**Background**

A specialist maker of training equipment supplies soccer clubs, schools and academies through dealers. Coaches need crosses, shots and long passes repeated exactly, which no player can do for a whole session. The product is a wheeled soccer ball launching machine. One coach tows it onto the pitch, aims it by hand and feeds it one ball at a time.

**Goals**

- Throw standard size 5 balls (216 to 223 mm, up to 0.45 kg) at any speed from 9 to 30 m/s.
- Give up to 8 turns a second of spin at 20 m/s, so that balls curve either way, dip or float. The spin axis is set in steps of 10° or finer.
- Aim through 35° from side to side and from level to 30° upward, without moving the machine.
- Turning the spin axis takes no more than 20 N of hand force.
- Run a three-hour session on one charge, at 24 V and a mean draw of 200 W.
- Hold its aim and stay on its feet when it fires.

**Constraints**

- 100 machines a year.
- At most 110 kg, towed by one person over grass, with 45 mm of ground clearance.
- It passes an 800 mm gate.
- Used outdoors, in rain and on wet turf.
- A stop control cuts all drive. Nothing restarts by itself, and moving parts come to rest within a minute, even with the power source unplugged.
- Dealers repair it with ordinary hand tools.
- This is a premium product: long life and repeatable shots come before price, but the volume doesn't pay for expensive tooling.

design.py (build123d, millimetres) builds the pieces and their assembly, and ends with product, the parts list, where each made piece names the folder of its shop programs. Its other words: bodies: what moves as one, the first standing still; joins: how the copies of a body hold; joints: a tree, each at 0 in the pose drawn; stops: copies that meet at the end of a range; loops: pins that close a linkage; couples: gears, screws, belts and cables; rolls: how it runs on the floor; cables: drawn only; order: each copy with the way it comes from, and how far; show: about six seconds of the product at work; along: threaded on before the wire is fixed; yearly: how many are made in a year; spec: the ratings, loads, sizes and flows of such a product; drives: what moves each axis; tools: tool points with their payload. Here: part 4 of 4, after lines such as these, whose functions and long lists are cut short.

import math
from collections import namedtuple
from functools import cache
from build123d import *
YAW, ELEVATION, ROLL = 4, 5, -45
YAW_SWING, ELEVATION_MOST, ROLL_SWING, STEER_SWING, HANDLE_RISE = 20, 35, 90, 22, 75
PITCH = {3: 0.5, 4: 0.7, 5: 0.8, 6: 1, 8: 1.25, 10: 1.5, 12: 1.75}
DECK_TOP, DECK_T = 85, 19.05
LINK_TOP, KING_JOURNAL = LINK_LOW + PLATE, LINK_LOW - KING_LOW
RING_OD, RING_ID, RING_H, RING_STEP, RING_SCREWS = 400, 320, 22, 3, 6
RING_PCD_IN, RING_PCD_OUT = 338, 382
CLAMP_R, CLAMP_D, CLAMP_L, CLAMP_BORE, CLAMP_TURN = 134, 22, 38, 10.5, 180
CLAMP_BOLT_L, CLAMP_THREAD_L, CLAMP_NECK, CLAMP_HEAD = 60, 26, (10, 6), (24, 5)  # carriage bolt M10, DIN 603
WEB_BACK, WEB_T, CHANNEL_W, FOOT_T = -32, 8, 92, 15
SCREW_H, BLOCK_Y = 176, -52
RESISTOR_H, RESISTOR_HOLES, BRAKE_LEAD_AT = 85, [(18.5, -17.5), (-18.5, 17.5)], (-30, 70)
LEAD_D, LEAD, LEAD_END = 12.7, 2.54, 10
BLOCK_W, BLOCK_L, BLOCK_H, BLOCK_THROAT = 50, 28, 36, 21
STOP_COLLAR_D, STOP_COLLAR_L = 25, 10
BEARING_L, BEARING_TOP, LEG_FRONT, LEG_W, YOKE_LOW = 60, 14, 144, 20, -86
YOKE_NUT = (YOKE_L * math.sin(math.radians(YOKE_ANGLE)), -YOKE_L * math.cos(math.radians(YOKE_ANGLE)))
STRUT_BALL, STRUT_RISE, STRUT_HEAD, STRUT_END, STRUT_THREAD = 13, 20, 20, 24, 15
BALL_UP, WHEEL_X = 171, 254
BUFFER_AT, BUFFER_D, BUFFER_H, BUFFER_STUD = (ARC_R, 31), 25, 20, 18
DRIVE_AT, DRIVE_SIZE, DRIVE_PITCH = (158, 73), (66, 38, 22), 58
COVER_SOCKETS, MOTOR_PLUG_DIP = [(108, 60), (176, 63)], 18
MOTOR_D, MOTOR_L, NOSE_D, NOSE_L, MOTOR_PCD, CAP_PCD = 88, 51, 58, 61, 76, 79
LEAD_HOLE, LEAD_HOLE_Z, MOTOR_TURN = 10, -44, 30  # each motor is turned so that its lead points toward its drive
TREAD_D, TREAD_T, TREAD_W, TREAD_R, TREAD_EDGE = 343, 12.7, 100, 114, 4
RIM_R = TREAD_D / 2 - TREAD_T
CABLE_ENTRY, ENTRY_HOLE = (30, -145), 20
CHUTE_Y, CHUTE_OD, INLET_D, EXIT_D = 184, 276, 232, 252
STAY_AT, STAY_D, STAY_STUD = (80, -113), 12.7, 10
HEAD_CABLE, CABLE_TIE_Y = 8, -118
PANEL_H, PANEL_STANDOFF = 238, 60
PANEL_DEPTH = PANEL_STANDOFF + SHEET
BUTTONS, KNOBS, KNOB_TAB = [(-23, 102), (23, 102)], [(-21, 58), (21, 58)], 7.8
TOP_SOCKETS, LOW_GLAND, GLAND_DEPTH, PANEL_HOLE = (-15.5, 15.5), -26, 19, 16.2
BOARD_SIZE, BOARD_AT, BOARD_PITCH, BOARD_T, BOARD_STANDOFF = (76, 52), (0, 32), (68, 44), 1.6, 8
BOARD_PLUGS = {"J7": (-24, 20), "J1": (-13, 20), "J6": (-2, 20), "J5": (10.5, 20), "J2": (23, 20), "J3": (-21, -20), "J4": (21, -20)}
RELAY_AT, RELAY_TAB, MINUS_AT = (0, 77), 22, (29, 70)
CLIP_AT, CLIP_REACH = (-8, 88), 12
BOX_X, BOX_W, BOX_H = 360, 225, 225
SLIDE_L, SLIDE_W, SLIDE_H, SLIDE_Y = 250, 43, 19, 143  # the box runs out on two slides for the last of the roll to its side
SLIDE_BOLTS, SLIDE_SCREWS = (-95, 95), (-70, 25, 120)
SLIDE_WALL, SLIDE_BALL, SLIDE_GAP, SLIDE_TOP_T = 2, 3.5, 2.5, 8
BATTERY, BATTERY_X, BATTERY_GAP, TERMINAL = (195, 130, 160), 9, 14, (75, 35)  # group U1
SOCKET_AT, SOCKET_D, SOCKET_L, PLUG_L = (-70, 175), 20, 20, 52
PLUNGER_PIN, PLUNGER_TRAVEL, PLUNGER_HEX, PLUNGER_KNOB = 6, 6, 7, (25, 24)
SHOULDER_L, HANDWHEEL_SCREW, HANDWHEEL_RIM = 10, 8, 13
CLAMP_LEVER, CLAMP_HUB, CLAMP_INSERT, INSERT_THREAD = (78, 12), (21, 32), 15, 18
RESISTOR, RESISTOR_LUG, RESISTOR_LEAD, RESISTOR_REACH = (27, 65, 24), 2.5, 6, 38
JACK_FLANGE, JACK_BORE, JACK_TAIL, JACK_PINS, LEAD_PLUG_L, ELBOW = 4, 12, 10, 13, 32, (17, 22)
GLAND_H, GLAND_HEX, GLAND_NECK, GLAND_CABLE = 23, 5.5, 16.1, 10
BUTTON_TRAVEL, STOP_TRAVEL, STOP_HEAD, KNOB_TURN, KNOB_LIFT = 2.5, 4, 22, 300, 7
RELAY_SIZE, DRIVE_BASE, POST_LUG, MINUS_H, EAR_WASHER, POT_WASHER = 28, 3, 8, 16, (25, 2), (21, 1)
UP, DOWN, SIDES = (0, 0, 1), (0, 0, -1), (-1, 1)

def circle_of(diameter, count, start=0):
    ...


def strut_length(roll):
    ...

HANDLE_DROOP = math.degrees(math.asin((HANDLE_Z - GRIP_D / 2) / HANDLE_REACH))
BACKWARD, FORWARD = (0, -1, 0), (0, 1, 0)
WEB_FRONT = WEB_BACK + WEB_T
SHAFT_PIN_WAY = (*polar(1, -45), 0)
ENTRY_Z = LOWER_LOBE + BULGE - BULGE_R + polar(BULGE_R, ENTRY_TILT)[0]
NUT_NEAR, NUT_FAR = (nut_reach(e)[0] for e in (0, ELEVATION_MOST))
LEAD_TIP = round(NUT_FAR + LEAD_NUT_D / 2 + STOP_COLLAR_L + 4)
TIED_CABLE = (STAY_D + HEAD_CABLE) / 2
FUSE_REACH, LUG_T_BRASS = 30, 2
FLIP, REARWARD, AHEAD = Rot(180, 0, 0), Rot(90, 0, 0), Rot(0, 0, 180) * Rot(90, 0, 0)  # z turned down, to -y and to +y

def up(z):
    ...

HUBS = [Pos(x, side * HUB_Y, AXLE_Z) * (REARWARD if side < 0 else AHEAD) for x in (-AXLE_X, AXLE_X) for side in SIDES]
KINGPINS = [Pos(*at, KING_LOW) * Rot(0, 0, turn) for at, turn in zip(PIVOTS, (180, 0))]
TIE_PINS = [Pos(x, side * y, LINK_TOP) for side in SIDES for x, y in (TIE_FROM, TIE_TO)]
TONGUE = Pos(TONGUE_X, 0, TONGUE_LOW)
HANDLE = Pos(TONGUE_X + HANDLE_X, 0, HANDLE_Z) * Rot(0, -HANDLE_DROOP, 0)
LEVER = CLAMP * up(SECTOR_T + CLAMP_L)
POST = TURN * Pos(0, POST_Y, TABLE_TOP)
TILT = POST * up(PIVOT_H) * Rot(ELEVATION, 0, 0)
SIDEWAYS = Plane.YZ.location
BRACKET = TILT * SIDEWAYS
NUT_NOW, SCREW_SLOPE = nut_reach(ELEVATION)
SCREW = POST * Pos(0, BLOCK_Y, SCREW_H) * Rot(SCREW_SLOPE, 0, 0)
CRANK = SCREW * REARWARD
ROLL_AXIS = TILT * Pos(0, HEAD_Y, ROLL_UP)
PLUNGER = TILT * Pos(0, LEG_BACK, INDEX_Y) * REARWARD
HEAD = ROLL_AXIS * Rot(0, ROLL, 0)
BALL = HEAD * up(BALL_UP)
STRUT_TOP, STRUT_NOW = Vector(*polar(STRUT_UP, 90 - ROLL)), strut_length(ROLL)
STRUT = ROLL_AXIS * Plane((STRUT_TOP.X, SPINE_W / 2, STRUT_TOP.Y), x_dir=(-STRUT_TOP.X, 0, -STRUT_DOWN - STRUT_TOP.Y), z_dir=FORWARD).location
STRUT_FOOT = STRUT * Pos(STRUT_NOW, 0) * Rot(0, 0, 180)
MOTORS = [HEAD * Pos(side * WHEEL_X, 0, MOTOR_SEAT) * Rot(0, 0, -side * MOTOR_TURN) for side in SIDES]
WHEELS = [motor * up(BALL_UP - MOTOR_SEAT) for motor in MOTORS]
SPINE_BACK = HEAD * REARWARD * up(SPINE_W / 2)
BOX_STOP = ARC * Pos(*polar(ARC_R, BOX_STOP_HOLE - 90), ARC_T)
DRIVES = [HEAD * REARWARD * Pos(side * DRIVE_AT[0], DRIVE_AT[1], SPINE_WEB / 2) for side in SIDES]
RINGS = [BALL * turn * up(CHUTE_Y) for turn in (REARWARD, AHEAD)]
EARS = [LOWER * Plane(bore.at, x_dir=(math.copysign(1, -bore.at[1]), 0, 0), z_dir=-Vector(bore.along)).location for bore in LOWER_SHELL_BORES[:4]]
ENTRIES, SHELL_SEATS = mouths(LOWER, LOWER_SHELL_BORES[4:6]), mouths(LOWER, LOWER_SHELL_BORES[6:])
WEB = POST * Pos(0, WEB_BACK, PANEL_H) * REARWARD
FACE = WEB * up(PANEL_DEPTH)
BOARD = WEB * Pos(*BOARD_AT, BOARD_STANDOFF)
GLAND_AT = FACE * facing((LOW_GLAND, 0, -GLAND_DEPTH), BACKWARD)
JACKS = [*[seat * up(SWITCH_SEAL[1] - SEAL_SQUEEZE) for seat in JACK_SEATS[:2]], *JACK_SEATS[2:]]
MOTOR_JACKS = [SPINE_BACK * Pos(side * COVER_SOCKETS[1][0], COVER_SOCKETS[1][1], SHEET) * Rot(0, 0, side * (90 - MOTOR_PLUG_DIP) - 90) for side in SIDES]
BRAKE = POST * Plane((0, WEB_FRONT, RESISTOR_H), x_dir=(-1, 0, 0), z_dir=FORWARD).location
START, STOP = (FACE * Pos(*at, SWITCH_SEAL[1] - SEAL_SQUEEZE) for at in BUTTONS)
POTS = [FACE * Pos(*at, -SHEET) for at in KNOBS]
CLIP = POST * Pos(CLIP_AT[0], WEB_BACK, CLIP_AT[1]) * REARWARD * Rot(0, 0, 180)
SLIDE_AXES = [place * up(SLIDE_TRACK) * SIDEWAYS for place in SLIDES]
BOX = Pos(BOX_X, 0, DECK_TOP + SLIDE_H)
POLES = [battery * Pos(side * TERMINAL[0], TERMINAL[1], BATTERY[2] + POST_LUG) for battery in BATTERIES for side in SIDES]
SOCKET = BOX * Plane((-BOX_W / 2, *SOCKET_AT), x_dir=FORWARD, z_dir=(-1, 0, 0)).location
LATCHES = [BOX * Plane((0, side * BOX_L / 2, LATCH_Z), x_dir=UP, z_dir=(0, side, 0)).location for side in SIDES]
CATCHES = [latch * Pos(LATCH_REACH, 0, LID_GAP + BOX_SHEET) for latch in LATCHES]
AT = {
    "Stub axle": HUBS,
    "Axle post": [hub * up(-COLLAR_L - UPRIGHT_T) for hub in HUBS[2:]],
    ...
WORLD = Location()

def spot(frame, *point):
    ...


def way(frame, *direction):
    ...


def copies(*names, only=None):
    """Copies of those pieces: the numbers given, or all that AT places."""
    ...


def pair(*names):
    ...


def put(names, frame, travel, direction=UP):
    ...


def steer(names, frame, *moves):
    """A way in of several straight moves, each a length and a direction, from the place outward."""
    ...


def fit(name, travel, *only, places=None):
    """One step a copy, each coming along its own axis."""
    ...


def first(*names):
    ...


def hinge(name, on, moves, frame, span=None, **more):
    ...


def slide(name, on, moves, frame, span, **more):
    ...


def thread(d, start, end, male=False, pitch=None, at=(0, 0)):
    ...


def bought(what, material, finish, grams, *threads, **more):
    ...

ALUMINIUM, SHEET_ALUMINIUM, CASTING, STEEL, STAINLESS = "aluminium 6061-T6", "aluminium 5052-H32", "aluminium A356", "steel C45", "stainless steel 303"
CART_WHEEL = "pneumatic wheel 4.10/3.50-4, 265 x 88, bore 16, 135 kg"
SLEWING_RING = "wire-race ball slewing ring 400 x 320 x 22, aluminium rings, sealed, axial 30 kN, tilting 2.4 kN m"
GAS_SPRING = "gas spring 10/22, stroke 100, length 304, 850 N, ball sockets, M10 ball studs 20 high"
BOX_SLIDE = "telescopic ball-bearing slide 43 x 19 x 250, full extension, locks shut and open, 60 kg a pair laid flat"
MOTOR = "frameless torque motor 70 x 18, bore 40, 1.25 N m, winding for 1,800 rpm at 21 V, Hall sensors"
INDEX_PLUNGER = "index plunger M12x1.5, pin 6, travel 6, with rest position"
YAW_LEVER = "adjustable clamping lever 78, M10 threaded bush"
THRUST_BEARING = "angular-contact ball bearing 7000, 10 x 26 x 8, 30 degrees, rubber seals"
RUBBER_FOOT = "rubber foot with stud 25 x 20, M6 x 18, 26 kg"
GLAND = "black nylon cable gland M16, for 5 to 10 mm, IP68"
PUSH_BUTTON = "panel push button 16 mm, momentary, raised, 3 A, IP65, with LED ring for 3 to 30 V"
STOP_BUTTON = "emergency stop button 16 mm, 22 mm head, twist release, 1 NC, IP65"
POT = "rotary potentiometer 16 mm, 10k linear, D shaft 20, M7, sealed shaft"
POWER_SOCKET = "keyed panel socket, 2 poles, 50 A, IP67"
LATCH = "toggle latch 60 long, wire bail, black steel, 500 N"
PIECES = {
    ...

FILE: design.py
    # Screws that pass through the ABS shell are bought with a nylon patch, as liquid thread lock would crack it
    **{name: {"bought": size} for name, size in {
        "Axle post screw": "ISO4762 M8x35", "Axle washer": "ISO7089 M12", "Axle nut": "ISO7040 M12", "Tie rod nut, thread lock": "ISO4032 M6", "Handle nut, thread lock": "ISO4032 M10",
        "Ring screw": "ISO4762 M6x35", "Table screw": "ISO10642 M6x25", "Sector screw, thread lock": "ISO7380 M6x25", "Post screw": "ISO4762 M8x25", "Post washer": "ISO7089 M8",
        "Kingpin screw, thread lock": "ISO7380 M8x16", "Slide screw, thread lock": "ISO7380 M5x12",
        "Set screw": "ISO4026 M5x8", "Post dowel": "ISO2338 8x24", "Yoke dowel": "ISO2338 8x40", "Yoke screw": "ISO4762 M6x50", "Yoke nut": "ISO7040 M6",
        "Arc screw, thread lock": "ISO10642 M5x16",
        "Front bearing inner": "BEARING 6204", "Front bearing outer": "BEARING 6204", "Rear bearing inner": "BEARING 6202", "Rear bearing outer": "BEARING 6202",
        "Cap screw": "ISO4762 M4x16", "Motor screw": "ISO4762 M5x30", "Hub screw, thread lock": "ISO4762 M8x20", "Cover screw, thread lock": "ISO7380 M4x8",
        "Chute screw, thread lock": "ISO7380 M5x12", "Ear screw, nylon patch": "ISO7380 M4x20", "Shell screw, nylon patch": "ISO7380 M5x12", "Seam screw": "TAPPING 2.9x9.5",
        "Board screw": "ISO7380 M3x6", "Lid screw": "ISO7380 M5x10", "Foot bolt": "ISO4017 M5x12", "Clinch nut": "CLINCH M6", "Terminal bolt": "ISO4017 M6x12",
        "Rivet": "RIVET 3x2.9"}.items()},
    "Wheel rim": bought(CART_WHEEL, "mild steel S235", "zinc steel", 780),
    "Wheel bearings": bought(CART_WHEEL, "bearing steel", "steel", 125),
    "Wheel tyre": bought(CART_WHEEL, "rubber", "black rubber", 850),
    "Wheel tube": bought(CART_WHEEL, "butyl rubber", "black rubber", 190, flexible=True),
    "Bush": bought("flanged plain bush 16 x 18 x 17, flange 24, plastic", "filled pa6 with solid lubricant", "dark grey plastic", 1.6),
    "Journal bush": bought("flanged plain bush 16 x 18 x 12, flange 24, plastic", "filled pa6 with solid lubricant", "dark grey plastic", 1.2),
    "Kingpin washer": bought("large or penny washer ISO7093 M8, 24 x 2, zinc steel", "zinc steel", "zinc steel", 6.2),
    "Shoulder screw, thread lock": bought("shoulder screw 8 x 10, M6, ISO 7379, 12.9", "alloy steel 12.9", "blackened steel", 11.1, thread(6, -2.6, -11, True)),
    "Grip": bought("handlebar grip for 19 mm tube, 105 long", "rubber", "black rubber", 60),
    "Handle pin": bought("shoulder screw 12 x 60, M10, ISO 7379, 12.9", "alloy steel 12.9", "blackened steel", 75.7, thread(10, -3, -16, True)),
    "Stop pin": bought("slotted spring pin ISO 8752 12 x 40, heavy duty, 104.1 kN", "spring steel", "oiled spring steel", 22),
    "Thrust pin": bought("slotted spring pin ISO 8752 3 x 20, heavy duty, 6.32 kN", "spring steel", "oiled spring steel", 0.7),
    "Shaft pin": bought("slotted spring pin ISO 8752 5 x 28, heavy duty, 17.54 kN", "spring steel", "oiled spring steel", 2.6),
    "Slewing inner ring": bought(SLEWING_RING, "aluminium", "aluminium", 1150, *[thread(6, 0, RING_H - RING_STEP, at=at) for at in circle_of(RING_PCD_IN, RING_SCREWS)]),
    "Slewing outer ring": bought(SLEWING_RING, "aluminium", "aluminium", 1250, *[thread(6, RING_H, RING_STEP, at=at) for at in circle_of(RING_PCD_OUT, RING_SCREWS, 30)]),
    "Elevation handwheel": bought("spoked handwheel 100, bore 10, with crank, sizes of DIN 950", "pa6, glass-filled, steel hub", "black plastic", 130,
                                  {"male": False, "d": 5, "pitch": 0.8, "from": [13, 0, HANDWHEEL_SCREW], "to": [LEAD_END / 2, 0, HANDWHEEL_SCREW]}),
    "Clamp lever": bought(YAW_LEVER, "pa6, glass-filled", "black plastic", 24),
    "Clamp lever insert": bought(YAW_LEVER, "zinc steel", "zinc steel", 15, thread(10, 0, INSERT_THREAD)),
    "Screw bearing inner": bought(THRUST_BEARING, "bearing steel", "steel", 6),
    "Screw bearing outer": bought(THRUST_BEARING, "bearing steel", "steel", 14),
    "Clamp bolt": bought("carriage bolt M10 x 60, DIN 603, class 4.6, zinc plated", "zinc steel", "zinc steel", 41.3, thread(10, -CLAMP_BOLT_L, CLAMP_THREAD_L - CLAMP_BOLT_L, True)),
    "Sector spacer": bought("plain round spacer for M6, 14 x 5.5, zinc steel", "zinc steel", "zinc steel", 5.3),
    "Gas spring stud": bought(GAS_SPRING, "zinc steel", "zinc steel", 34, thread(10, 0, -STRUT_THREAD, True)),
    "Gas spring tube": bought(GAS_SPRING, "mild steel S235", "black paint", 153),
    "Gas spring rod": bought(GAS_SPRING, "steel C35", "chrome", 118),
    "Roll stop pin": bought("detent pin 6 x 6.5 with knob 16 x 14, stainless, 17 kN double shear", "stainless steel 304", "stainless steel", 24),
    "Slide base": bought(BOX_SLIDE, "zinc steel", "zinc steel", 280),
    "Slide middle": bought(BOX_SLIDE, "zinc steel", "zinc steel", 230),
    "Slide top": bought(BOX_SLIDE, "zinc steel", "zinc steel", 420, *[thread(5, SLIDE_H, SLIDE_H - SLIDE_TOP_T, at=(x, 0)) for x in SLIDE_BOLTS]),
    "Lead screw": bought("Acme lead screw 1/2-10, end machined to 10 and cross-drilled", "stainless steel 303", "stainless steel", 245, thread(LEAD_D, -BLOCK_L / 2, -LEAD_TIP, True, LEAD)),
    "Stop collar": bought("threaded clamp collar 1/2-10 Acme, 25 x 10", "steel", "blackened steel", 27, thread(LEAD_D, 0, STOP_COLLAR_L, False, LEAD)),
    "Plunger body": bought(INDEX_PLUNGER, "zinc steel", "zinc steel", 16, thread(12, -1, -LEG_W, True, 1.5)),
    "Plunger pin": bought(INDEX_PLUNGER, "steel pin, blackened, with a pa6 knob", "black", 16),
    "Roll circlip": bought("shaft circlip DIN 471 16 x 1, groove 15.2 x 1.1", "spring steel", "blackened spring steel", 0.8),
    "Roll buffer": bought(RUBBER_FOOT, "rubber", "black rubber", 9),
    "Buffer stud": bought(RUBBER_FOOT, "zinc steel", "zinc steel", 9.9, thread(6, 0, BUFFER_STUD, True)),
    "Lead bush": bought("rubber cable bush for a 10 mm hole, bore 7, with collar", "rubber", "black rubber", 0.6),
    "Motor stator": bought(MOTOR, "laminated silicon steel", "steel", 160.6),
    "Motor windings": bought(MOTOR, "copper, potted", "copper", 110),
    "Motor Hall board": bought(MOTOR, "copper wire in ptfe, glass-epoxy board", "green", 2.9),
    "Motor rotor": bought(MOTOR, "steel ring with neodymium magnets", "nickel", 112.5),
    "Bearing circlip": bought("bore circlip DIN 472 47 x 1.75, groove 49.5 x 1.85", "spring steel", "blackened spring steel", 6.5),
    "Shaft seal": bought("rotary shaft seal 30 x 47 x 7, type AS, nbr", "rubber", "black rubber", 15.8),
    "Key": bought("parallel key DIN6885 A 6 x 6 x 22, steel C45", STEEL, "bright steel", 5.8),
    "Motor drive": bought("brushless motor drive 24 V 20 A, Hall inputs, 0 to 5 V speed input, potted", "aluminium, epoxy", "black", 70),
    **{name: piece for kind, poles, shape in (("Lead", "2 x 25 A and 2 signal poles", "straight"), ("Motor", "3 x 25 A and 5 signal poles", "angled")) for name, piece in (
        (f"{kind} socket", bought(f"keyed panel socket M16, {poles}, IP67", "pa6, brass", "black plastic", 8, thread(16, 0, -JACK_TAIL, True, 1.5), thread(JACK_BORE, JACK_FLANGE, -5, False, 1))),
        (f"{kind} plug", bought(f"keyed moulded cable plug with screw ring M12, {shape}, {poles}, IP67", "pa6, brass", "black plastic", 10, thread(JACK_BORE, JACK_FLANGE, -4.5, True, 1))))},
    "Shell bushing": bought("nylon snap bushing for a 20 mm hole, bore 17, 3.3 mm wall", "pa6", "black plastic", 1.2, flexible=True),
    "Cable tie": bought("cable tie 4.8 x 200, nylon, 220 N", "pa6", "black plastic", 0.5, flexible=True),
    "Ear washer": bought("nylon penny washer M4, 25 x 2", "pa6", "white plastic", 1.1),
    "Shell washer": bought("large washer M5, 15 x 1, stainless", "stainless steel 304", "stainless steel", 1.2),
    "Board standoff": bought("male-female hexagon standoff M3 x 8 + 6, 5.5 across flats, brass", "brass", "brass", 1.8, thread(3, -0.75, -6, True), thread(3, BOARD_STANDOFF, 2)),
    "Panel standoff": bought("male-female hexagon standoff M4 x 60 + 8, 7 across flats, brass", "brass", "brass", 21, thread(4, -1.05, -8, True), thread(4, PANEL_STANDOFF, PANEL_STANDOFF - 8)),
    "Contactor": bought("power relay, 24 V coil, changeover, NO 70 A, NC 50 A, with mounting tab", "pa6, copper", "black plastic", 45),
    "Brake resistor": bought("aluminium-housed wirewound resistor 0.39 ohm 100 W, 5 kJ pulse, IP65, with a two-core cable", "aluminium, ceramic", "aluminium", 115),
    "Minus post": bought("insulated junction post M5 with nut, 60 A, M4 foot", "pa6, brass", "black plastic", 9, thread(4, 0, -7, True)),
    "Screw seal": bought("nylon sealing washer M4, 4.1 x 9 x 0.8", "pa6", "white plastic", 0.05),
    "Cable gland": bought(GLAND, "pa6", "black plastic", 6.4, thread(16, 0, -7, True, 1.5)),
    "Gland nut": bought("locknut M16 x 1.5, nylon", "pa6", "black plastic", 1.3, thread(16, 0, 5, False, 1.5)),
    "Start switch": bought(PUSH_BUTTON, "aluminium", "black", 13.7, thread(16, 0, -15, True, 1)),
    "Start button": bought(PUSH_BUTTON, "aluminium", "black", 2.3),
    "Stop switch": bought(STOP_BUTTON, "pa6", "black plastic", 10, thread(16, 0, -9.5, True, 1)),
    "Stop button": bought(STOP_BUTTON, "pa6", "#6e1512 plastic", 4),
    "Switch seal": bought("flat sealing ring 16 x 20 x 1, NBR", "rubber NBR", "black rubber", 0.15),
    "Switch nut": bought("panel nut M16 x 1", "nickel brass", "nickel", 2.4, thread(16, 0, 3, False, 1)),
    "Potentiometer": bought(POT, "zinc steel", "zinc steel", 6.5, thread(7, 1, 7, True, 0.75)),
    "Potentiometer shaft": bought(POT, "aluminium", "aluminium", 1.6),
    "Sealing washer": bought("nylon sealing washer 7.2 x 21 x 1", "pa6", "black plastic", 0.35),
    "Potentiometer nut": bought("panel nut M7 x 0.75", "nickel brass", "nickel", 0.8, thread(7, 0, 2, False, 0.75)),
    "Speed knob": bought("control knob for shaft 6 mm D, 25 x 17, black", "abs", "matt black plastic", 4),
    "Cable clip": bought("nylon P-clip 8 mm, 10 wide, M4, black", "pa6", "black plastic", 0.75, flexible=True),
    "Battery": bought("sealed lead-acid battery 12 V 35 Ah, group U1", "lead, abs", "dark grey plastic", 10500,
                      *[thread(6, BATTERY[2] + POST_LUG, BATTERY[2] - 6, at=(side * TERMINAL[0], TERMINAL[1])) for side in SIDES]),
    "Strap bolt": bought("battery hold-down bolt M6 x 170", "zinc steel", "zinc steel", 40, thread(6, -140, -170, True)),
    "Fuse": bought("terminal fuse 30 A 58 V with holder", "copper, pa6", "red plastic", 45),
    "Power socket": bought(POWER_SOCKET, "pa6", "white plastic", 18, thread(SOCKET_D, 0, -10, True, 1), thread(18, 3, 11, True, 1)),
    "Socket nut": bought("panel nut M20 x 1", "pa6", "white plastic", 1, thread(SOCKET_D, 0, 3, False, 1)),
    "Power plug": bought("keyed cable plug with screw ring, 2 poles, 50 A, IP67", "pa6", "white plastic", 28, thread(18, 3.5, 11, False, 1)),
    "Latch base": bought(LATCH, "zinc steel", "blackened steel", 4.6),
    "Latch lever": bought(LATCH, "zinc steel", "blackened steel", 6.6),
    "Latch bail": bought(LATCH, "zinc steel", "blackened steel", 3.1),
    "Catch plate": bought("catch plate for toggle latch 60, 20 wide, zinc steel, 600 N", "zinc steel", "blackened steel", 2.5),
}

HANDS, CORNERS = ("left", "right"), ("near front", "far front", "near rear", "far rear")
NEAR_FAR = list(zip((1, 2), ("near", "far")))

BODIES = {
    "cart": ["Deck-1"],
    "tongue": [*copies("Tongue", "Tongue bridge", "Tongue pin", "Handle pin", "Handle nut, thread lock"), *copies("Axle washer", "Axle nut", only=[9]),
               *copies("Shoulder screw, thread lock", "Tie rod nut, thread lock", only=(1, 3))],
    "tow handle": copies("Tow tube", "Tow bar", "Handle eye", "Grip"),
    **{f"{side} knuckle": [*copies("Kingpin", "Kingpin washer", "Kingpin screw, thread lock", "Steering arm", "Stub axle", "Wheel bearings", only=[k]),
                           *copies("Axle washer", "Axle nut", only=(2 * k - 1, 2 * k)), *copies("Shoulder screw, thread lock", "Tie rod nut, thread lock", only=[2 * k])] for k, side in NEAR_FAR},
    **{f"{side} tie rod": [f"Tie rod-{k}"] for k, side in NEAR_FAR},
    **{f"{corner} wheel": copies("Wheel rim", "Wheel tyre", "Wheel tube", only=[k]) for k, corner in enumerate(CORNERS, 1)},
    "battery box": [*copies("Battery box", "Socket wall", "Rear wall", "Foot bolt", "Lid screw", "Clinch nut", "Battery strap", "Strap bolt", "Fuse", "Terminal bolt", "Power socket",
                            "Socket nut", "Power plug", "Battery lid", "Carrying handle", "Latch bail", "Rivet"), *pair("Battery", "Latch base", "Latch lever", "Catch plate", "Slide top")],
    **{f"{side} slide middle": [f"Slide middle-{k}"] for k, side in NEAR_FAR},
    "post": [*copies("Turntable", "Slewing outer ring", "Table screw", "Clamp bolt", "Clamp sleeve", "Post", "Post dowel", "Post washer", "Post screw", "Journal bush", "Control board",
                     "Board standoff", "Board screw", "Contactor", "Minus post", "Brake resistor", "Panel gasket", "Panel standoff", "Control panel", "Panel side", "Cable gland",
                     "Start switch", "Stop switch", "Switch seal", "Screw seal", "Sealing washer", "Cable clip"), "Lead bush-3", *copies("Gland nut", only=(1, 2, 3)),
             *pair("Lead socket", "Lead plug", "Switch nut", "Potentiometer", "Potentiometer nut"), *copies("Cover screw, thread lock", only=range(11, 19))],
    "clamp lever": copies("Clamp lever", "Clamp lever insert"),
    **{f"{hand} speed knob": copies("Speed knob", "Potentiometer shaft", only=[k]) for k, hand in enumerate(HANDS, 1)},
    "start button": ["Start button-1"],
    "stop button": ["Stop button-1"],
    "bracket": [*copies("Elevation bracket", "Yoke plate", "Yoke spacer", "Yoke dowel", "Yoke screw", "Elevation shaft", "Shaft pin", "Plunger body"),
                *copies("Yoke nut"), *copies("Bush", only=(7, 8)), "Gas spring stud-2"],
    "screw block": ["Screw block-1", *pair("Screw bearing outer"), *copies("Shoulder screw, thread lock", only=(5, 6))],
    "elevation crank": ["Lead screw-1", "Thrust collar-1", "Thrust pin-1", "Elevation handwheel-1", "Set screw-1", *pair("Screw bearing inner", "Stop collar")],
    "lead nut": ["Lead nut-1"],
    "index pin": ["Plunger pin-1"],
    "roll stop pin": ["Roll stop pin-1"],
    "gas spring tube": ["Gas spring tube-1"],
    "gas spring rod": ["Gas spring rod-1"],
    "head": [*copies("Spine", "Roll shaft", "Roll circlip", "Index arc", "Arc screw, thread lock", "Motor cap", "Cap screw", "Motor screw", "Drive cover", "Motor socket", "Motor plug",
                     "Chute stay", "Cable tie", "Inlet ring", "Exit ring", "Guide rail", "Chute screw, thread lock", "Lower shell", "Upper shell", "Seam strip", "Seam screw", "Ear spacer",
                     "Ear screw, nylon patch", "Shell screw, nylon patch"),
             *pair("Roll buffer", "Buffer stud", "Motor housing", "Motor stator", "Motor windings", "Motor Hall board", "Front bearing outer", "Rear bearing outer", "Bearing circlip",
                   "Shaft seal", "Lead bush", "Motor drive", "Shell bushing"), *copies("Ear washer", "Shell washer", only=(1, 2, 3, 4)), *copies("Cover screw, thread lock", only=range(1, 11)),
             *copies("Lead socket", "Lead plug", only=(3, 4)), *copies("Gland nut", only=range(4, 8)), "Gas spring stud-1"],
    **{f"{hand} launch wheel": copies("Launch hub", "Launch tyre", "Motor shaft", "Motor rotor", "Front bearing inner", "Rear bearing inner", "Seal sleeve", "Key", "Hub washer",
                                      "Hub screw, thread lock", only=[k]) for k, hand in enumerate(HANDS, 1)},
}

JOINS = [
    *[[f"Pivot sleeve-{k}", "Deck-1", "press"] for k in (1, 2, 3)],
    *[[pin, "Deck-1", "press"] for pin in copies("Stop pin")],
    *[[f"Bush-{k}", seat, "press"] for k, seat in enumerate((*[f"Pivot sleeve-{k}" for k in (1, 1, 2, 2, 3, 3)], "Elevation bracket-1", "Elevation bracket-1"), 1)],
    ["Tongue bridge-1", "Tongue-1", "weld"],  # TIG, along both ears
    *[[tube, "Tow tube-1", "weld"] for tube in copies("Tow bar", "Handle eye")],  # TIG, all round
    *[[side, "Control panel-1", "weld"] for side in copies("Panel side")],  # TIG, watertight
    *[[wall, "Battery box-1", "weld"] for wall in copies("Socket wall", "Rear wall")],  # TIG, in stitches
    ["Lead bush-3", "Post-1", "press"],
    ["Shaft pin-1", "Elevation bracket-1", "press"],
    ["Thrust pin-1", "Thrust collar-1", "press"],
    ["Panel gasket-1", "Post-1", "glue"],
    ["Yoke dowel-1", "Elevation bracket-1", "press"],
    *[join for k in (1, 2) for join in (
        [f"Grip-{k}", "Tow bar-1", "press"],
        [f"Steering arm-{k}", f"Kingpin-{k}", "weld"],  # TIG, all round on top
        [f"Journal bush-{k}", "Post-1", "press"],
        [f"Post dowel-{k}", "Turntable-1", "press"],
        [f"Screw bearing outer-{k}", "Screw block-1", "press"],
        [f"Stop collar-{k}", "Lead screw-1", "clamp"],
        [f"Motor stator-{k}", f"Motor housing-{k}", "glue"],
        [f"Motor rotor-{k}", f"Motor shaft-{k}", "glue"],
        [f"Front bearing outer-{k}", f"Motor housing-{k}", "press"],
        [f"Rear bearing inner-{k}", f"Motor shaft-{k}", "press"],
        [f"Lead bush-{k}", f"Motor housing-{k}", "press"],
        [f"Shaft seal-{k}", f"Motor housing-{k}", "press"],
        [f"Cable tie-{k}", f"Chute stay-{k}", "tie"],
        [f"Launch tyre-{k}", f"Launch hub-{k}", "overmould"],
        [f"Seam strip-{k}", "Upper shell-1", "glue"],
        [f"Speed knob-{k}", f"Potentiometer shaft-{k}", "press"],
        [f"Roll circlip-{k}", "Roll shaft-1", "snap"],
        [f"Bearing circlip-{k}", f"Motor housing-{k}", "snap"],
        [f"Shell bushing-{k}", "Lower shell-1", "snap"],
        [f"Clinch nut-{k}", "Battery box-1", "press"])],
]

JOINTS = [
    hinge("yaw", "cart", "post", up(DECK_TOP + RING_H / 2), (-YAW_SWING - YAW, YAW_SWING - YAW), after={"yaw clamp": CLAMP_TURN}, holds_by=["Clamp sleeve-1", "Yaw sector-1"]),
    {**hinge("yaw clamp", "post", "clamp lever", LEVER, (0, CLAMP_TURN)), "type": "screw", "pitch": PITCH[10]},
    hinge("elevation", "post", "bracket", BRACKET, (-ELEVATION, ELEVATION_MOST - ELEVATION), holds_by=["Lead screw-1", "Lead nut-1"]),
    hinge("screw block", "post", "screw block", SCREW * SIDEWAYS),
    hinge("elevation crank", "screw block", "elevation crank", CRANK),
    slide("lead nut", "screw block", "lead nut", CRANK * up(-NUT_NOW), (NUT_NOW - NUT_FAR, NUT_NOW - NUT_NEAR)),  # the screw's thread is its only guide
    slide("index pin", "bracket", "index pin", PLUNGER, (0, PLUNGER_TRAVEL)),
    # Toward the battery box the stop pin ends the roll at 45.5 degrees; for the rest of the way the box is run out on its slides and the pin is drawn
    hinge("head roll", "bracket", "head", ROLL_AXIS * AHEAD, (-ROLL_SWING - ROLL, ROLL_SWING - ROLL), holds_by=["Plunger pin-1", "Index arc-1"],
          after={"index pin": PLUNGER_TRAVEL, "near slide": SLIDE_L / 2, "far slide": SLIDE_L / 2, "battery box": SLIDE_L / 2}),
    slide("roll stop pin", "head", "roll stop pin", BOX_STOP, (0, 400), loose=True),
    hinge("gas spring pivot", "head", "gas spring tube", STRUT * up(STRUT_RISE)),
    slide("gas spring", "gas spring tube", "gas spring rod", STRUT * up(STRUT_RISE) * SIDEWAYS, [strut_length(roll) - STRUT_NOW for roll in (ROLL_SWING, 0)]),
    *[hinge(f"{hand} launch wheel", "head", f"{hand} launch wheel", wheel) for hand, wheel in zip(HANDS, WHEELS)],
    hinge("steering", "cart", "tongue", TONGUE, (-STEER_SWING, STEER_SWING)),
    hinge("tow handle", "tongue", "tow handle", HANDLE * AHEAD, (0, HANDLE_RISE + HANDLE_DROOP), holds_by="hand"),
    *[hinge(f"{side} kingpin", "cart", f"{side} knuckle", KINGPINS[k - 1] * up(KING_JOURNAL / 2)) for k, side in NEAR_FAR],
    *[hinge(f"{side} tie rod", "tongue", f"{side} tie rod", TIE_PINS[2 * k - 2]) for k, side in NEAR_FAR],
    *[hinge(f"{corner} wheel", on, f"{corner} wheel", hub) for corner, on, hub in zip(CORNERS, ("near knuckle", "far knuckle", "cart", "cart"), HUBS)],
    slide("near slide", "cart", "near slide middle", SLIDE_AXES[0], (0, SLIDE_L / 2), holds_by=["Slide middle-1", "Slide base-1"]),
    slide("far slide", "cart", "far slide middle", SLIDE_AXES[1], (0, SLIDE_L / 2), holds_by=["Slide middle-2", "Slide base-2"], after={"near slide": SLIDE_L / 2}),
    slide("battery box", "near slide middle", "battery box", SLIDE_AXES[0], (0, SLIDE_L / 2), holds_by=["Slide top-1", "Slide middle-1"]),
    *[hinge(f"{hand} speed", "post", f"{hand} speed knob", pot * FLIP, (-KNOB_TURN / 2, KNOB_TURN / 2)) for hand, pot in zip(HANDS, POTS)],
    slide("start", "post", "start button", START * FLIP, (0, BUTTON_TRAVEL)),
    slide("stop", "post", "stop button", STOP * FLIP, (0, STOP_TRAVEL)),  # it latches, and a twist lets it go
]

STOPS = [
    *[{"joint": "yaw", "at": side * YAW_SWING - YAW, "between": ["Yaw sector-1", "Clamp bolt-1"]} for side in SIDES],
    *[{"joint": "elevation", "at": at - ELEVATION, "between": ["Lead nut-1", f"Stop collar-{k}"]} for k, at in ((1, 0), (2, ELEVATION_MOST))],
    *[{"joint": "lead nut", "at": NUT_NOW - at, "between": ["Lead nut-1", f"Stop collar-{k}"]} for k, at in ((1, NUT_NEAR), (2, NUT_FAR))],
    *[{"joint": "head roll", "at": side * ROLL_SWING - ROLL, "between": [f"Roll buffer-{k}", "Elevation bracket-1"]} for k, side in enumerate(SIDES, 1)],
    *[{"joint": "steering", "at": side * STEER_SWING, "between": ["Tongue bridge-1", f"Stop pin-{k}"]} for k, side in enumerate(SIDES, 1)],
    {"joint": "tow handle", "at": HANDLE_RISE + HANDLE_DROOP, "between": ["Tow tube-1", "Tongue bridge-1"]},
    *[{"joint": f"{side} slide", "at": SLIDE_L / 2, "between": copies("Slide middle", "Slide base", only=[k])} for k, side in NEAR_FAR],
    {"joint": "battery box", "at": SLIDE_L / 2, "between": ["Slide top-1", "Slide middle-1"]},
]


def wheel_steps(k):
    hub = HUBS[k - 1]
    return [put(f"Stub axle-{k}", hub, 70), *fit("Axle washer", 25, 2 * k - 1), *fit("Axle nut", 25, 2 * k - 1),
            put(copies("Wheel bearings", "Wheel rim", "Wheel tyre", "Wheel tube", only=[k]), hub, 120), *fit("Axle washer", 25, 2 * k), *fit("Axle nut", 25, 2 * k)]


def motor_steps(k):
    def one(*names):
        return copies(*names, only=[k])
    motor, screws = MOTORS[k - 1], range(4 * k - 3, 4 * k + 1)
    return [
        {"group": f"rotor {k}", "steps": [first(*one("Motor shaft")), put(one("Motor rotor"), motor, 45, DOWN), put(one("Rear bearing inner", "Rear bearing outer"), motor, 15, DOWN)]},
        {"group": f"motor {k}", "steps": [
            first(*one("Motor housing")), put(one("Motor stator", "Motor windings", "Motor Hall board"), motor, 45, DOWN),
            put(one("Front bearing inner", "Front bearing outer"), motor, 25), put(one("Bearing circlip"), motor, 15), put(one("Shaft seal"), motor, 10),
            put(f"@rotor {k}", motor, 150, DOWN), put(one("Motor cap"), motor, 20, DOWN), *fit("Cap screw", 20, *screws), *fit("Lead bush", 12, k),
            *fit("Seal sleeve", 45, k), *fit("Key", 10, k)]},
        put(f"@motor {k}", motor, 120, DOWN), *fit("Motor screw", 35, *screws), *fit("Motor plug", 12, k),
    ]


def launch_wheel_steps(k):
    # The tyre is not pushed on but moulded on its hub, and the wheel is then balanced
    return [{"group": f"launch wheel {k}", "steps": [first(f"Launch hub-{k}"), put(f"Launch tyre-{k}", BALL, TREAD_W)]},
            put(f"@launch wheel {k}", BALL, 200), *fit("Hub washer", 10, k), *fit("Hub screw, thread lock", 25, k)]


CART_STEPS = [
    first("Deck-1"), put(copies("Pivot sleeve"), WORLD, 45, DOWN), *fit("Bush", 20, 1, 2, 3, 4, 5, 6), put(copies("Stop pin"), WORLD, 45),
    put(copies("Axle post"), WORLD, 20), put(copies("Axle post screw"), WORLD, 40, DOWN),
    {"group": "tongue", "steps": [first("Tongue-1"), put("Tongue bridge-1", WORLD, 10)]}, put("@tongue", WORLD, 130, (-1, 0, 0)),
    put("Tongue pin-1", WORLD, 80, DOWN), *fit("Axle washer", 25, 9), *fit("Axle nut", 25, 9),
    *[step for k in (1, 2) for step in ({"group": f"knuckle {k}", "steps": [first(f"Kingpin-{k}"), put(f"Steering arm-{k}", WORLD, 55)]}, put(f"@knuckle {k}", WORLD, 45))],
    *fit("Kingpin washer", 5), *fit("Kingpin screw, thread lock", 20),
    put(copies("Tie rod"), WORLD, 20), *fit("Shoulder screw, thread lock", 25, 1, 2, 3, 4), *fit("Tie rod nut, thread lock", 6.5),
    put(copies("Sector spacer"), WORLD, 10), {"group": "sector", "steps": [first("Yaw sector-1"), put("Clamp bolt-1", WORLD, 65, DOWN)]},
    put("@sector", WORLD, 10), *fit("Sector screw, thread lock", 30),
    put(["Slewing inner ring-1", "Slewing outer ring-1"], WORLD, 70), put(copies("Ring screw"), WORLD, 40, DOWN),
    {"group": "turntable", "steps": [first("Turntable-1"), put(copies("Post dowel"), WORLD, 15)]}, put("@turntable", WORLD, 50), put(copies("Table screw"), WORLD, 30),
    *[put(copies("Slide base", "Slide middle", "Slide top", only=[k]), WORLD, 10) for k in (1, 2)], *fit("Slide screw, thread lock", 30),
    *[step for k in (1, 2, 3, 4) for step in wheel_steps(k)],
    {"group": "tow handle", "steps": [first("Tow tube-1"), put(copies("Tow bar", "Handle eye"), HANDLE, 160, BACKWARD), *fit("Grip", 110)]},
    put("@tow handle", HANDLE, 60, (-1, 0, 0)), *fit("Handle pin", 85), *fit("Handle nut, thread lock", 15),
]

POST_STEPS = [
    first("Post-1"), *fit("Journal bush", 15), put("Brake resistor-1", BRAKE, 120), *fit("Cover screw, thread lock", 10, 17, 18), *fit("Lead bush", 12, 3),
    {"group": "bracket", "steps": [
        first("Elevation bracket-1"), *fit("Bush", 20, 7, 8), put(["Plunger body-1", "Plunger pin-1"], PLUNGER, 30), put("Yoke dowel-1", BRACKET, 45), put("Yoke plate-1", BRACKET, 10, DOWN),
        *fit("Yoke screw", 55), put(["Yoke spacer-1", "Lead nut-1"], BRACKET, 50), put("Yoke plate-2", BRACKET, 15), *fit("Yoke nut", 12)]},
    put("@bracket", POST, 120, FORWARD), put("Elevation shaft-1", BRACKET, 100),
    steer(["Shaft pin-1"], BRACKET, (80, SHAFT_PIN_WAY), (300, BACKWARD)),
    {"group": "lead screw", "steps": [
        first("Screw block-1"), *[put(copies("Screw bearing inner", "Screw bearing outer", only=[k]), AT["Screw bearing"][k - 1], 12) for k in (1, 2)],
        put("Lead screw-1", CRANK, 90, DOWN), put("Thrust collar-1", CRANK, 60), *fit("Thrust pin", 25), put("Stop collar-1", CRANK, 200, DOWN)]},
    put("@lead screw", CRANK, 250), *fit("Shoulder screw, thread lock", 25, 5, 6), put("Stop collar-2", CRANK, 20, DOWN),
    *fit("Board standoff", 10), put("Control board-1", WEB, 20), *fit("Board screw", 10),
    put("Contactor-1", WEB, 20), *fit("Cover screw, thread lock", 10, 11), put(copies("Minus post", "Panel gasket"), WEB, 12), *fit("Panel standoff", 12),
    {"group": "panel", "steps": [
        first("Control panel-1"), put(copies("Panel side"), FACE, 60, DOWN), *fit("Cable gland", 12), *fit("Switch seal", 5), *fit("Lead socket", 15, 1, 2), *fit("Gland nut", 12, 1, 2, 3),
        put(copies("Start switch", "Start button"), FACE, 40), put(copies("Stop switch", "Stop button"), FACE, 40),
        put(pair("Switch nut"), FACE, 60, DOWN), *[put(copies("Potentiometer", "Potentiometer shaft", only=[k]), FACE, 80, DOWN) for k in (1, 2)],
        put(copies("Sealing washer"), FACE, 22), put(pair("Potentiometer nut"), FACE, 22), put(copies("Speed knob"), FACE, 18)]},
    put("@panel", FACE, 70), *fit("Screw seal", 5), *fit("Cover screw, thread lock", 10, 12, 13, 14, 15),
    put("Cable clip-1", CLIP, 15), *fit("Cover screw, thread lock", 10, 16), put("Elevation handwheel-1", CRANK, 25), *fit("Set screw", 12),
]

HEAD_STEPS = [
    first("Spine-1"), put("Index arc-1", HEAD, 15, FORWARD), *fit("Arc screw, thread lock", 15),
    *[put(copies("Roll buffer", "Buffer stud", only=[k]), HEAD, 25, DOWN) for k in (1, 2)],
    put(pair("Motor drive"), SPINE_BACK, 50), *fit("Cover screw, thread lock", 50, 1, 2, 3, 4),
    *[step for k in (1, 2) for step in (
        {"group": f"cover {k}", "steps": [first(f"Drive cover-{k}"), *fit("Lead socket", 15, 2 + k), *fit("Motor socket", 15, k), *fit("Gland nut", 15, 3 + k, 5 + k)]},
        put(f"@cover {k}", SPINE_BACK, 20))], *fit("Cover screw, thread lock", 10, *range(5, 11)),
    *fit("Chute stay", 14),
    {"group": "inlet", "steps": [first("Inlet ring-1"), *fit("Guide rail", 10), *fit("Chute screw, thread lock", 15, 1, 2, 3, 4)]},
    put("@inlet", RINGS[0], 130), put("Exit ring-1", RINGS[1], 10), *fit("Chute screw, thread lock", 15, 5, 6, 7, 8),
]

# The lower shell passes the covers' low sockets before any cable is there; motors and cables are plugged in after it
SHELL_STEPS = [
    put("Lower shell-1", HEAD, 350, DOWN), *fit("Shell washer", 5, places=SHELL_SEATS), *fit("Shell screw, nylon patch", 15), *fit("Shell bushing", 12, places=ENTRIES),
    *motor_steps(1), *motor_steps(2), *fit("Lead plug", 12, 3, 4), {"put": copies("Cable tie"), "in_place": "tied"},
    put(copies("Ear spacer"), BALL, 50), *launch_wheel_steps(1), *launch_wheel_steps(2), *fit("Ear washer", 5, places=EARS), *fit("Ear screw, nylon patch", 25),
    {"group": "upper shell", "steps": [first("Upper shell-1"), put(copies("Seam strip"), BALL, 30, DOWN), *fit("Seam screw", 12, 1, 2, 3, 4)]},
    put("@upper shell", BALL, 160), *fit("Seam screw", 12, *range(5, 17)),
]

BOX_STEPS = [
    first("Battery box-1"), put(copies("Socket wall", "Rear wall"), BOX, BOX_H), *fit("Clinch nut", 5),
    *[put(copies("Latch base", "Latch lever", "Latch bail", only=[k]), LATCHES[k - 1], 10) for k in (1, 2)], *fit("Rivet", 8, 1, 2, 3, 4),
    put("Power socket-1", SOCKET, 30), put("Socket nut-1", SOCKET, 25, DOWN),
]

BATTERY_STEPS = [
    *fit("Foot bolt", 15), put(pair("Battery"), BOX, 230), put("Battery strap-1", BOX, 70), *fit("Strap bolt", 185), put("Fuse-1", BOX, 60), *fit("Terminal bolt", 15),
    {"group": "lid", "steps": [first("Battery lid-1"), put("Carrying handle-1", BOX, 10), *fit("Lid screw", 15), *fit("Catch plate", 5, places=CATCHES), *fit("Rivet", 8, 5, 6, 7, 8)]},
    # The latches are swung open for the lid, not pushed aside
    {**put("@lid", BOX, 45), "aside": {f"Latch {part}-{k}": [0, 14 * side, 0] for part in ("lever", "bail") for k, side in enumerate(SIDES, 1)}},
]

ORDER = [
    *CART_STEPS, {"group": "battery box", "steps": BOX_STEPS}, put("@battery box", WORLD, 20), *BATTERY_STEPS,
    {"group": "post", "steps": POST_STEPS}, put("@post", WORLD, 35), *fit("Post washer", 15), *fit("Post screw", 30),
    put("Clamp sleeve-1", WORLD, 56), put(BODIES["clamp lever"], WORLD, 17),
    {"group": "head", "steps": [*HEAD_STEPS, *SHELL_STEPS]}, {**put("@head", TILT, 60), "aside": {"Plunger pin-1": [PLUNGER_TRAVEL * v for v in way(PLUNGER)]}},
    put("Roll shaft-1", HEAD, 105, FORWARD), *fit("Roll circlip", 8),
    # The gas spring goes on with the head level, where a clamp need only shorten it by 3 mm
    steer(copies("Gas spring stud", "Gas spring tube", "Gas spring rod"), STRUT, (16, UP), (70, (1, 0, 0)), (200, UP)), put("Roll stop pin-1", BOX_STOP, 15),
    *fit("Lead plug", 12, 1, 2), put("Power plug-1", SOCKET, 12),
]


def cable(d, colour, *runs):
    """Each run is a body, a frame, and points with their headings in that frame."""
    return {"d": d, "finish": f"{colour} rubber", "through": [[body, spot(frame, *at), way(frame, *heading)] for body, frame, *points in runs for at, heading in points]}


def head_cable(k, side):
    loop = [((45, -80, 92), (0, 0.3, 1))] if side > 0 else [((-25, -118, 70), (0, -0.2, 1)), ((-15, -92, 108), (0, 1, 0.3))]  # 180 long; the roll takes 160
    return cable(HEAD_CABLE, "black", ("post", JACKS[k], ((0, 0, LEAD_PLUG_L), UP)), ("bracket", TILT, *loop),
                 ("head", HEAD, ((side * CABLE_ENTRY[0], CABLE_ENTRY[1], BALL_UP - ENTRY_Z + 1.5), (side * 0.6, 0.5, 1)),
                  ((side * STAY_AT[0], CABLE_TIE_Y, BALL_UP + STAY_AT[1] - TIED_CABLE), (side * 0.6, 1, 0.2))),
                 ("head", JACKS[2 + k], ((0, 0, LEAD_PLUG_L), DOWN)))


def panel_lead(k, side):
    return cable(4, "red", ("post", WEB, ((side * 7, RELAY_AT[1], RELAY_SIZE + 11), (0, 1, 0.2)), ((side * 9, BUTTONS[0][1], PANEL_DEPTH - GLAND_DEPTH), (side * 0.2, 1, 0))),
                 ("post", JACKS[k], ((0, 0, -JACK_PINS), UP)))


def drive_leads(k, side):
    """From the two sockets of a cover to the terminal strips of its drive."""
    strips = [(side * end * (DRIVE_PITCH - 22) / 2, COVER_SOCKETS[1][1] - DRIVE_AT[1]) for end in SIDES]
    return [cable(4, "red", ("head", JACKS[2 + k], ((0, 0, -JACK_PINS), (side * 0.7, 0, -1))), ("head", DRIVES[k], ((strips[0][0] - side * 4.5, strips[0][1], DRIVE_SIZE[2] - 4), (side, 0, 0)))),
            cable(6, "grey", ("head", MOTOR_JACKS[k], ((0, 0, -JACK_PINS), DOWN)), ("head", DRIVES[k], ((*strips[1], DRIVE_SIZE[2]), DOWN)))]


def brake_leads():
    """The resistor's two-core cable fills its bush in the web; its cores go on to the contactor and the minus post."""
    x, z, y = BRAKE_LEAD_AT[0], PANEL_H + BRAKE_LEAD_AT[1], WEB_FRONT + RESISTOR[2] / 2
    inside = (*BRAKE_LEAD_AT, 6)
    return [cable(7, "black", ("post", POST, ((-RESISTOR_LEAD, y, RESISTOR_H + RESISTOR_REACH), UP), ((x, y, SCREW_H), UP), ((x, WEB_FRONT + 24, z - 24), UP), ((x, WEB_FRONT, z), BACKWARD)),
                  ("post", WEB, (inside, UP))),
            cable(3, "black", ("post", WEB, (inside, UP), ((-20, RELAY_AT[1] - 3, RELAY_SIZE + 4), (1, 0.2, 1)), ((0, RELAY_AT[1], RELAY_SIZE + 7), (1, 0, -0.3)))),
            cable(3, "black", ("post", WEB, (inside, UP), ((-20, RELAY_AT[1] - 15, RELAY_SIZE + 2), (1, -0.3, 0.6)), ((*MINUS_AT, MINUS_H + 10), (1, 0.5, -0.3))))]


def minus_lead(x, y):
    """The black core of a cable that ends over the contactor."""
    return cable(3, "black", ("post", WEB, ((x, y, RELAY_SIZE + 11), (1, -0.4, 0.5)), ((*MINUS_AT, MINUS_H + 10), (0.5, 0, -1))))


def motor_cable(k):
    return cable(7, "grey", ("head", MOTOR_JACKS[k], ((ELBOW[1], 0, ELBOW[0]), (1, 0, 0))),
                 ("head", MOTORS[k], ((0, -MOTOR_D / 2 - 2, LEAD_HOLE_Z), FORWARD), ((0, -31, LEAD_HOLE_Z), FORWARD)))


def board_lead(plug, *points):
    return cable(2, "grey", ("post", BOARD, ((*BOARD_PLUGS[plug], BOARD_T + 7), UP)), ("post", WEB, *points))

# Rails. 24 V, 22 A at rated torque, or 25 A from flat batteries at 21 V: two 12 V 35 Ah batteries in series, 30 A terminal fuse, socket and plug, 2 x 2.5 mm2 to the contactor and the minus post in the panel.
# At 21 V a spin-up draws 40 A at its end and over 30 A for about 3.5 s, which the fuse bears.
# 24 V switched, 20 A a side at most: from the contactor and the minus post through each head cable (2 x 2.5 mm2 and a screened speed pair, a plug at each end) to its drive.
# 24 V control, 0.2 A: from the contactor's inlet to the board's 1 A fuse (J1). 5 V, 5 mA: the board's regulator, for the two potentiometers.
# Each motor's cable plugs into its drive's cover with three phases and five Hall leads. The wipers (J3, J4) go out on J5 as the drives' 0 to 5 V set values; 5 V is set to 1,780 rpm.
# Start (J2) pulls in the board's holding relay, which feeds the contactor's coil (J6); the stop button (J7) breaks that feed, so both drives lose power.
# No two-pin lead fits another's header: supply (J1) JST VH, start (J2) JST PH, coil (J6) Molex Micro-Fit 3.0, stop (J7) JST XH.
# Brake: the dropped contactor lays the 0.39 ohm resistor across the drives' supply, and the motors feed it through the drives' diodes, 19 A each at first.
# That takes the wheels' 4.7 kJ without any supply: half speed in 9 s, at rest in about 40 s. The start button's ring lies on the same rail and glows while they run down.
# A 24 V charger plugs into the box's socket in place of the machine.
CABLES = [
    cable(6, "black", ("battery box", POLES[0], ((0, 0, 4), (0, -1, 0.3))), ("battery box", POLES[3], ((0, 0, 4), (0, 1, -0.3)))),
    cable(5, "red", ("battery box", POLES[1], ((-FUSE_REACH, -3, 19), BACKWARD)), ("battery box", SOCKET, ((-4.5, 0, -SOCKET_L), UP))),
    cable(5, "black", ("battery box", POLES[2], ((0, 0, 4), (0.3, -1, 0.1))), ("battery box", BOX, ((-55, -30, 177), BACKWARD)), ("battery box", SOCKET, ((4.5, 0, -SOCKET_L), UP))),
    # The power lead lies in a loop on the turntable, which it pays out as the box runs out
    cable(8, "black", ("battery box", SOCKET, ((0, 0, PLUG_L), UP)),
          ("post", POST, ((125, 10, 60), (-0.4, 0.3, -1)), ((110, 75, 4), FORWARD), ((145, 125, 4), (1, 0, 0)), ((185, 70, 4), BACKWARD), ((140, -25, 4), (-1, -0.4, 0)),
           ((58, -41, 44), (-1, 0, 0.35)), ((CLIP_AT[0], WEB_BACK - 5.2, CLIP_AT[1] - 5), UP), ((CLIP_AT[0], WEB_BACK - 5.2, CLIP_AT[1] + 5), UP), ((LOW_GLAND, -78, SCREW_H - 10), UP)),
          ("post", GLAND_AT, ((0, 0, GLAND_H), DOWN), ((0, 0, -7), DOWN)), ("post", WEB, ((-9, RELAY_AT[1] - 8, RELAY_SIZE + 11), (0.4, 1, -0.1)))),
    *[route for k, side in enumerate(SIDES) for route in (panel_lead(k, side), head_cable(k, side), *drive_leads(k, side), motor_cable(k))],
    *brake_leads(),
    cable(2, "grey", ("post", WEB, ((-7, RELAY_AT[1] + 1, RELAY_SIZE + 7), (-0.5, 1, 0)), ((BUTTONS[0][0], BUTTONS[0][1] - 1, PANEL_DEPTH - 31), FORWARD))),
    *[minus_lead(*at) for at in ((-9, RELAY_AT[1] - 8), (-7, RELAY_AT[1]), (7, RELAY_AT[1]))],
    board_lead("J1", ((*MINUS_AT, MINUS_H + 10), (1, 0.3, -0.3))),
    board_lead("J1", ((-8.5, RELAY_AT[1], RELAY_SIZE + 4), FORWARD)),
    board_lead("J6", ((0, RELAY_AT[1] - 8.5, RELAY_SIZE + 4), FORWARD)),
    board_lead("J5", ((7, RELAY_AT[1] - 1, RELAY_SIZE + 10), FORWARD)),
    *[board_lead(plug, ((x, y - 17.5, PANEL_STANDOFF - 3.6), FORWARD)) for plug, (x, y) in zip(("J3", "J4"), KNOBS)],
    *[board_lead(plug, ((0, BOARD_AT[1] + 28, high), (x, 10, 0)), ((x, y - 1, PANEL_DEPTH - 31), FORWARD)) for plug, (x, y), high in zip(("J2", "J7"), BUTTONS, (30, 34))],
]

product = {
    "name": "Soccer ball launching machine",
    "yearly": 100,
    "pieces": PIECES,
    "bodies": BODIES,
    "joins": JOINS,
    "joints": JOINTS,
    "stops": STOPS,
    "loops": [{"between": ["lead nut", "bracket"], "at": spot(BRACKET, *YOKE_NUT, 0), "axis": way(BRACKET)},
              {"between": ["gas spring rod", "bracket"], "at": spot(STRUT_FOOT, 0, 0, STRUT_RISE), "axis": way(STRUT)},
              *[{"between": [f"{side} tie rod", f"{side} knuckle"], "at": spot(TIE_PINS[2 * k - 1]), "axis": UP} for k, side in NEAR_FAR]],
    "couples": [{"follows": "elevation crank", "drive": "lead nut", "ratio": -360 / LEAD, "between": ["Lead screw-1", "Lead nut-1"]}],
    "rolls": {"along": [1, 0, 0], "wheels": [[f"{corner} wheel", f"Wheel tyre-{k}"] for k, corner in enumerate(CORNERS, 1)]},
    # 1,780 rpm at the 343 mm tread is 115 km/h; the drives' 20 A limit gives the peak
    "drives": [{"joint": f"{hand} launch wheel", "by": [f"Motor stator-{k}", f"Motor rotor-{k}"], "rated": 1.25, "peak": 1.9, "speed": 10680} for k, hand in enumerate(HANDS, 1)],
    "tools": [{"on": "Inlet ring-1", "at": spot(RINGS[0], 0, -INLET_D / 2, 0), "payload_kg": 0.45}],
    "cables": CABLES,
    "order": ORDER,
    "show": [
        {"move": {"yaw clamp": CLAMP_TURN}, "seconds": 0.3},
        {"move": {"yaw": -20}, "seconds": 0.8},
        {"move": {"yaw clamp": 0}, "seconds": 0.3},
        {"move": {"elevation": 20}, "seconds": 1},
        {"move": {"index pin": PLUNGER_TRAVEL}, "seconds": 0.3},
        {"move": {"head roll": 90}, "seconds": 1.4},
        {"move": {"index pin": 0}, "seconds": 0.3},
        {"move": {"left speed": 120, "right speed": 60, "start": BUTTON_TRAVEL}, "seconds": 0.5},
        {"move": {"left launch wheel": 1800, "right launch wheel": -1440, "start": 0}, "seconds": 2, "steady": True},
    ],
    "spec": {
        "grams": 95000,
        "volts": 24, "watts": 200, "run_hours": 3, "use": "outdoor", "rpm": 1780,  # the watts are the mean of a training session
        # A shot at 30 m/s: the squeezed ball spreads the wheels, and recoils along the shot
        "loads": [*[{"on": f"Launch hub-{k}", "newtons": 1600, "way": way(BALL, side, 0, 0), "at": spot(BALL, side * (WHEEL_X - RIM_R), 0, 0)} for k, side in enumerate(SIDES, 1)],
                  {"on": "Spine-1", "newtons": 730, "way": way(BALL, *BACKWARD), "at": spot(BALL)}],
    },
}
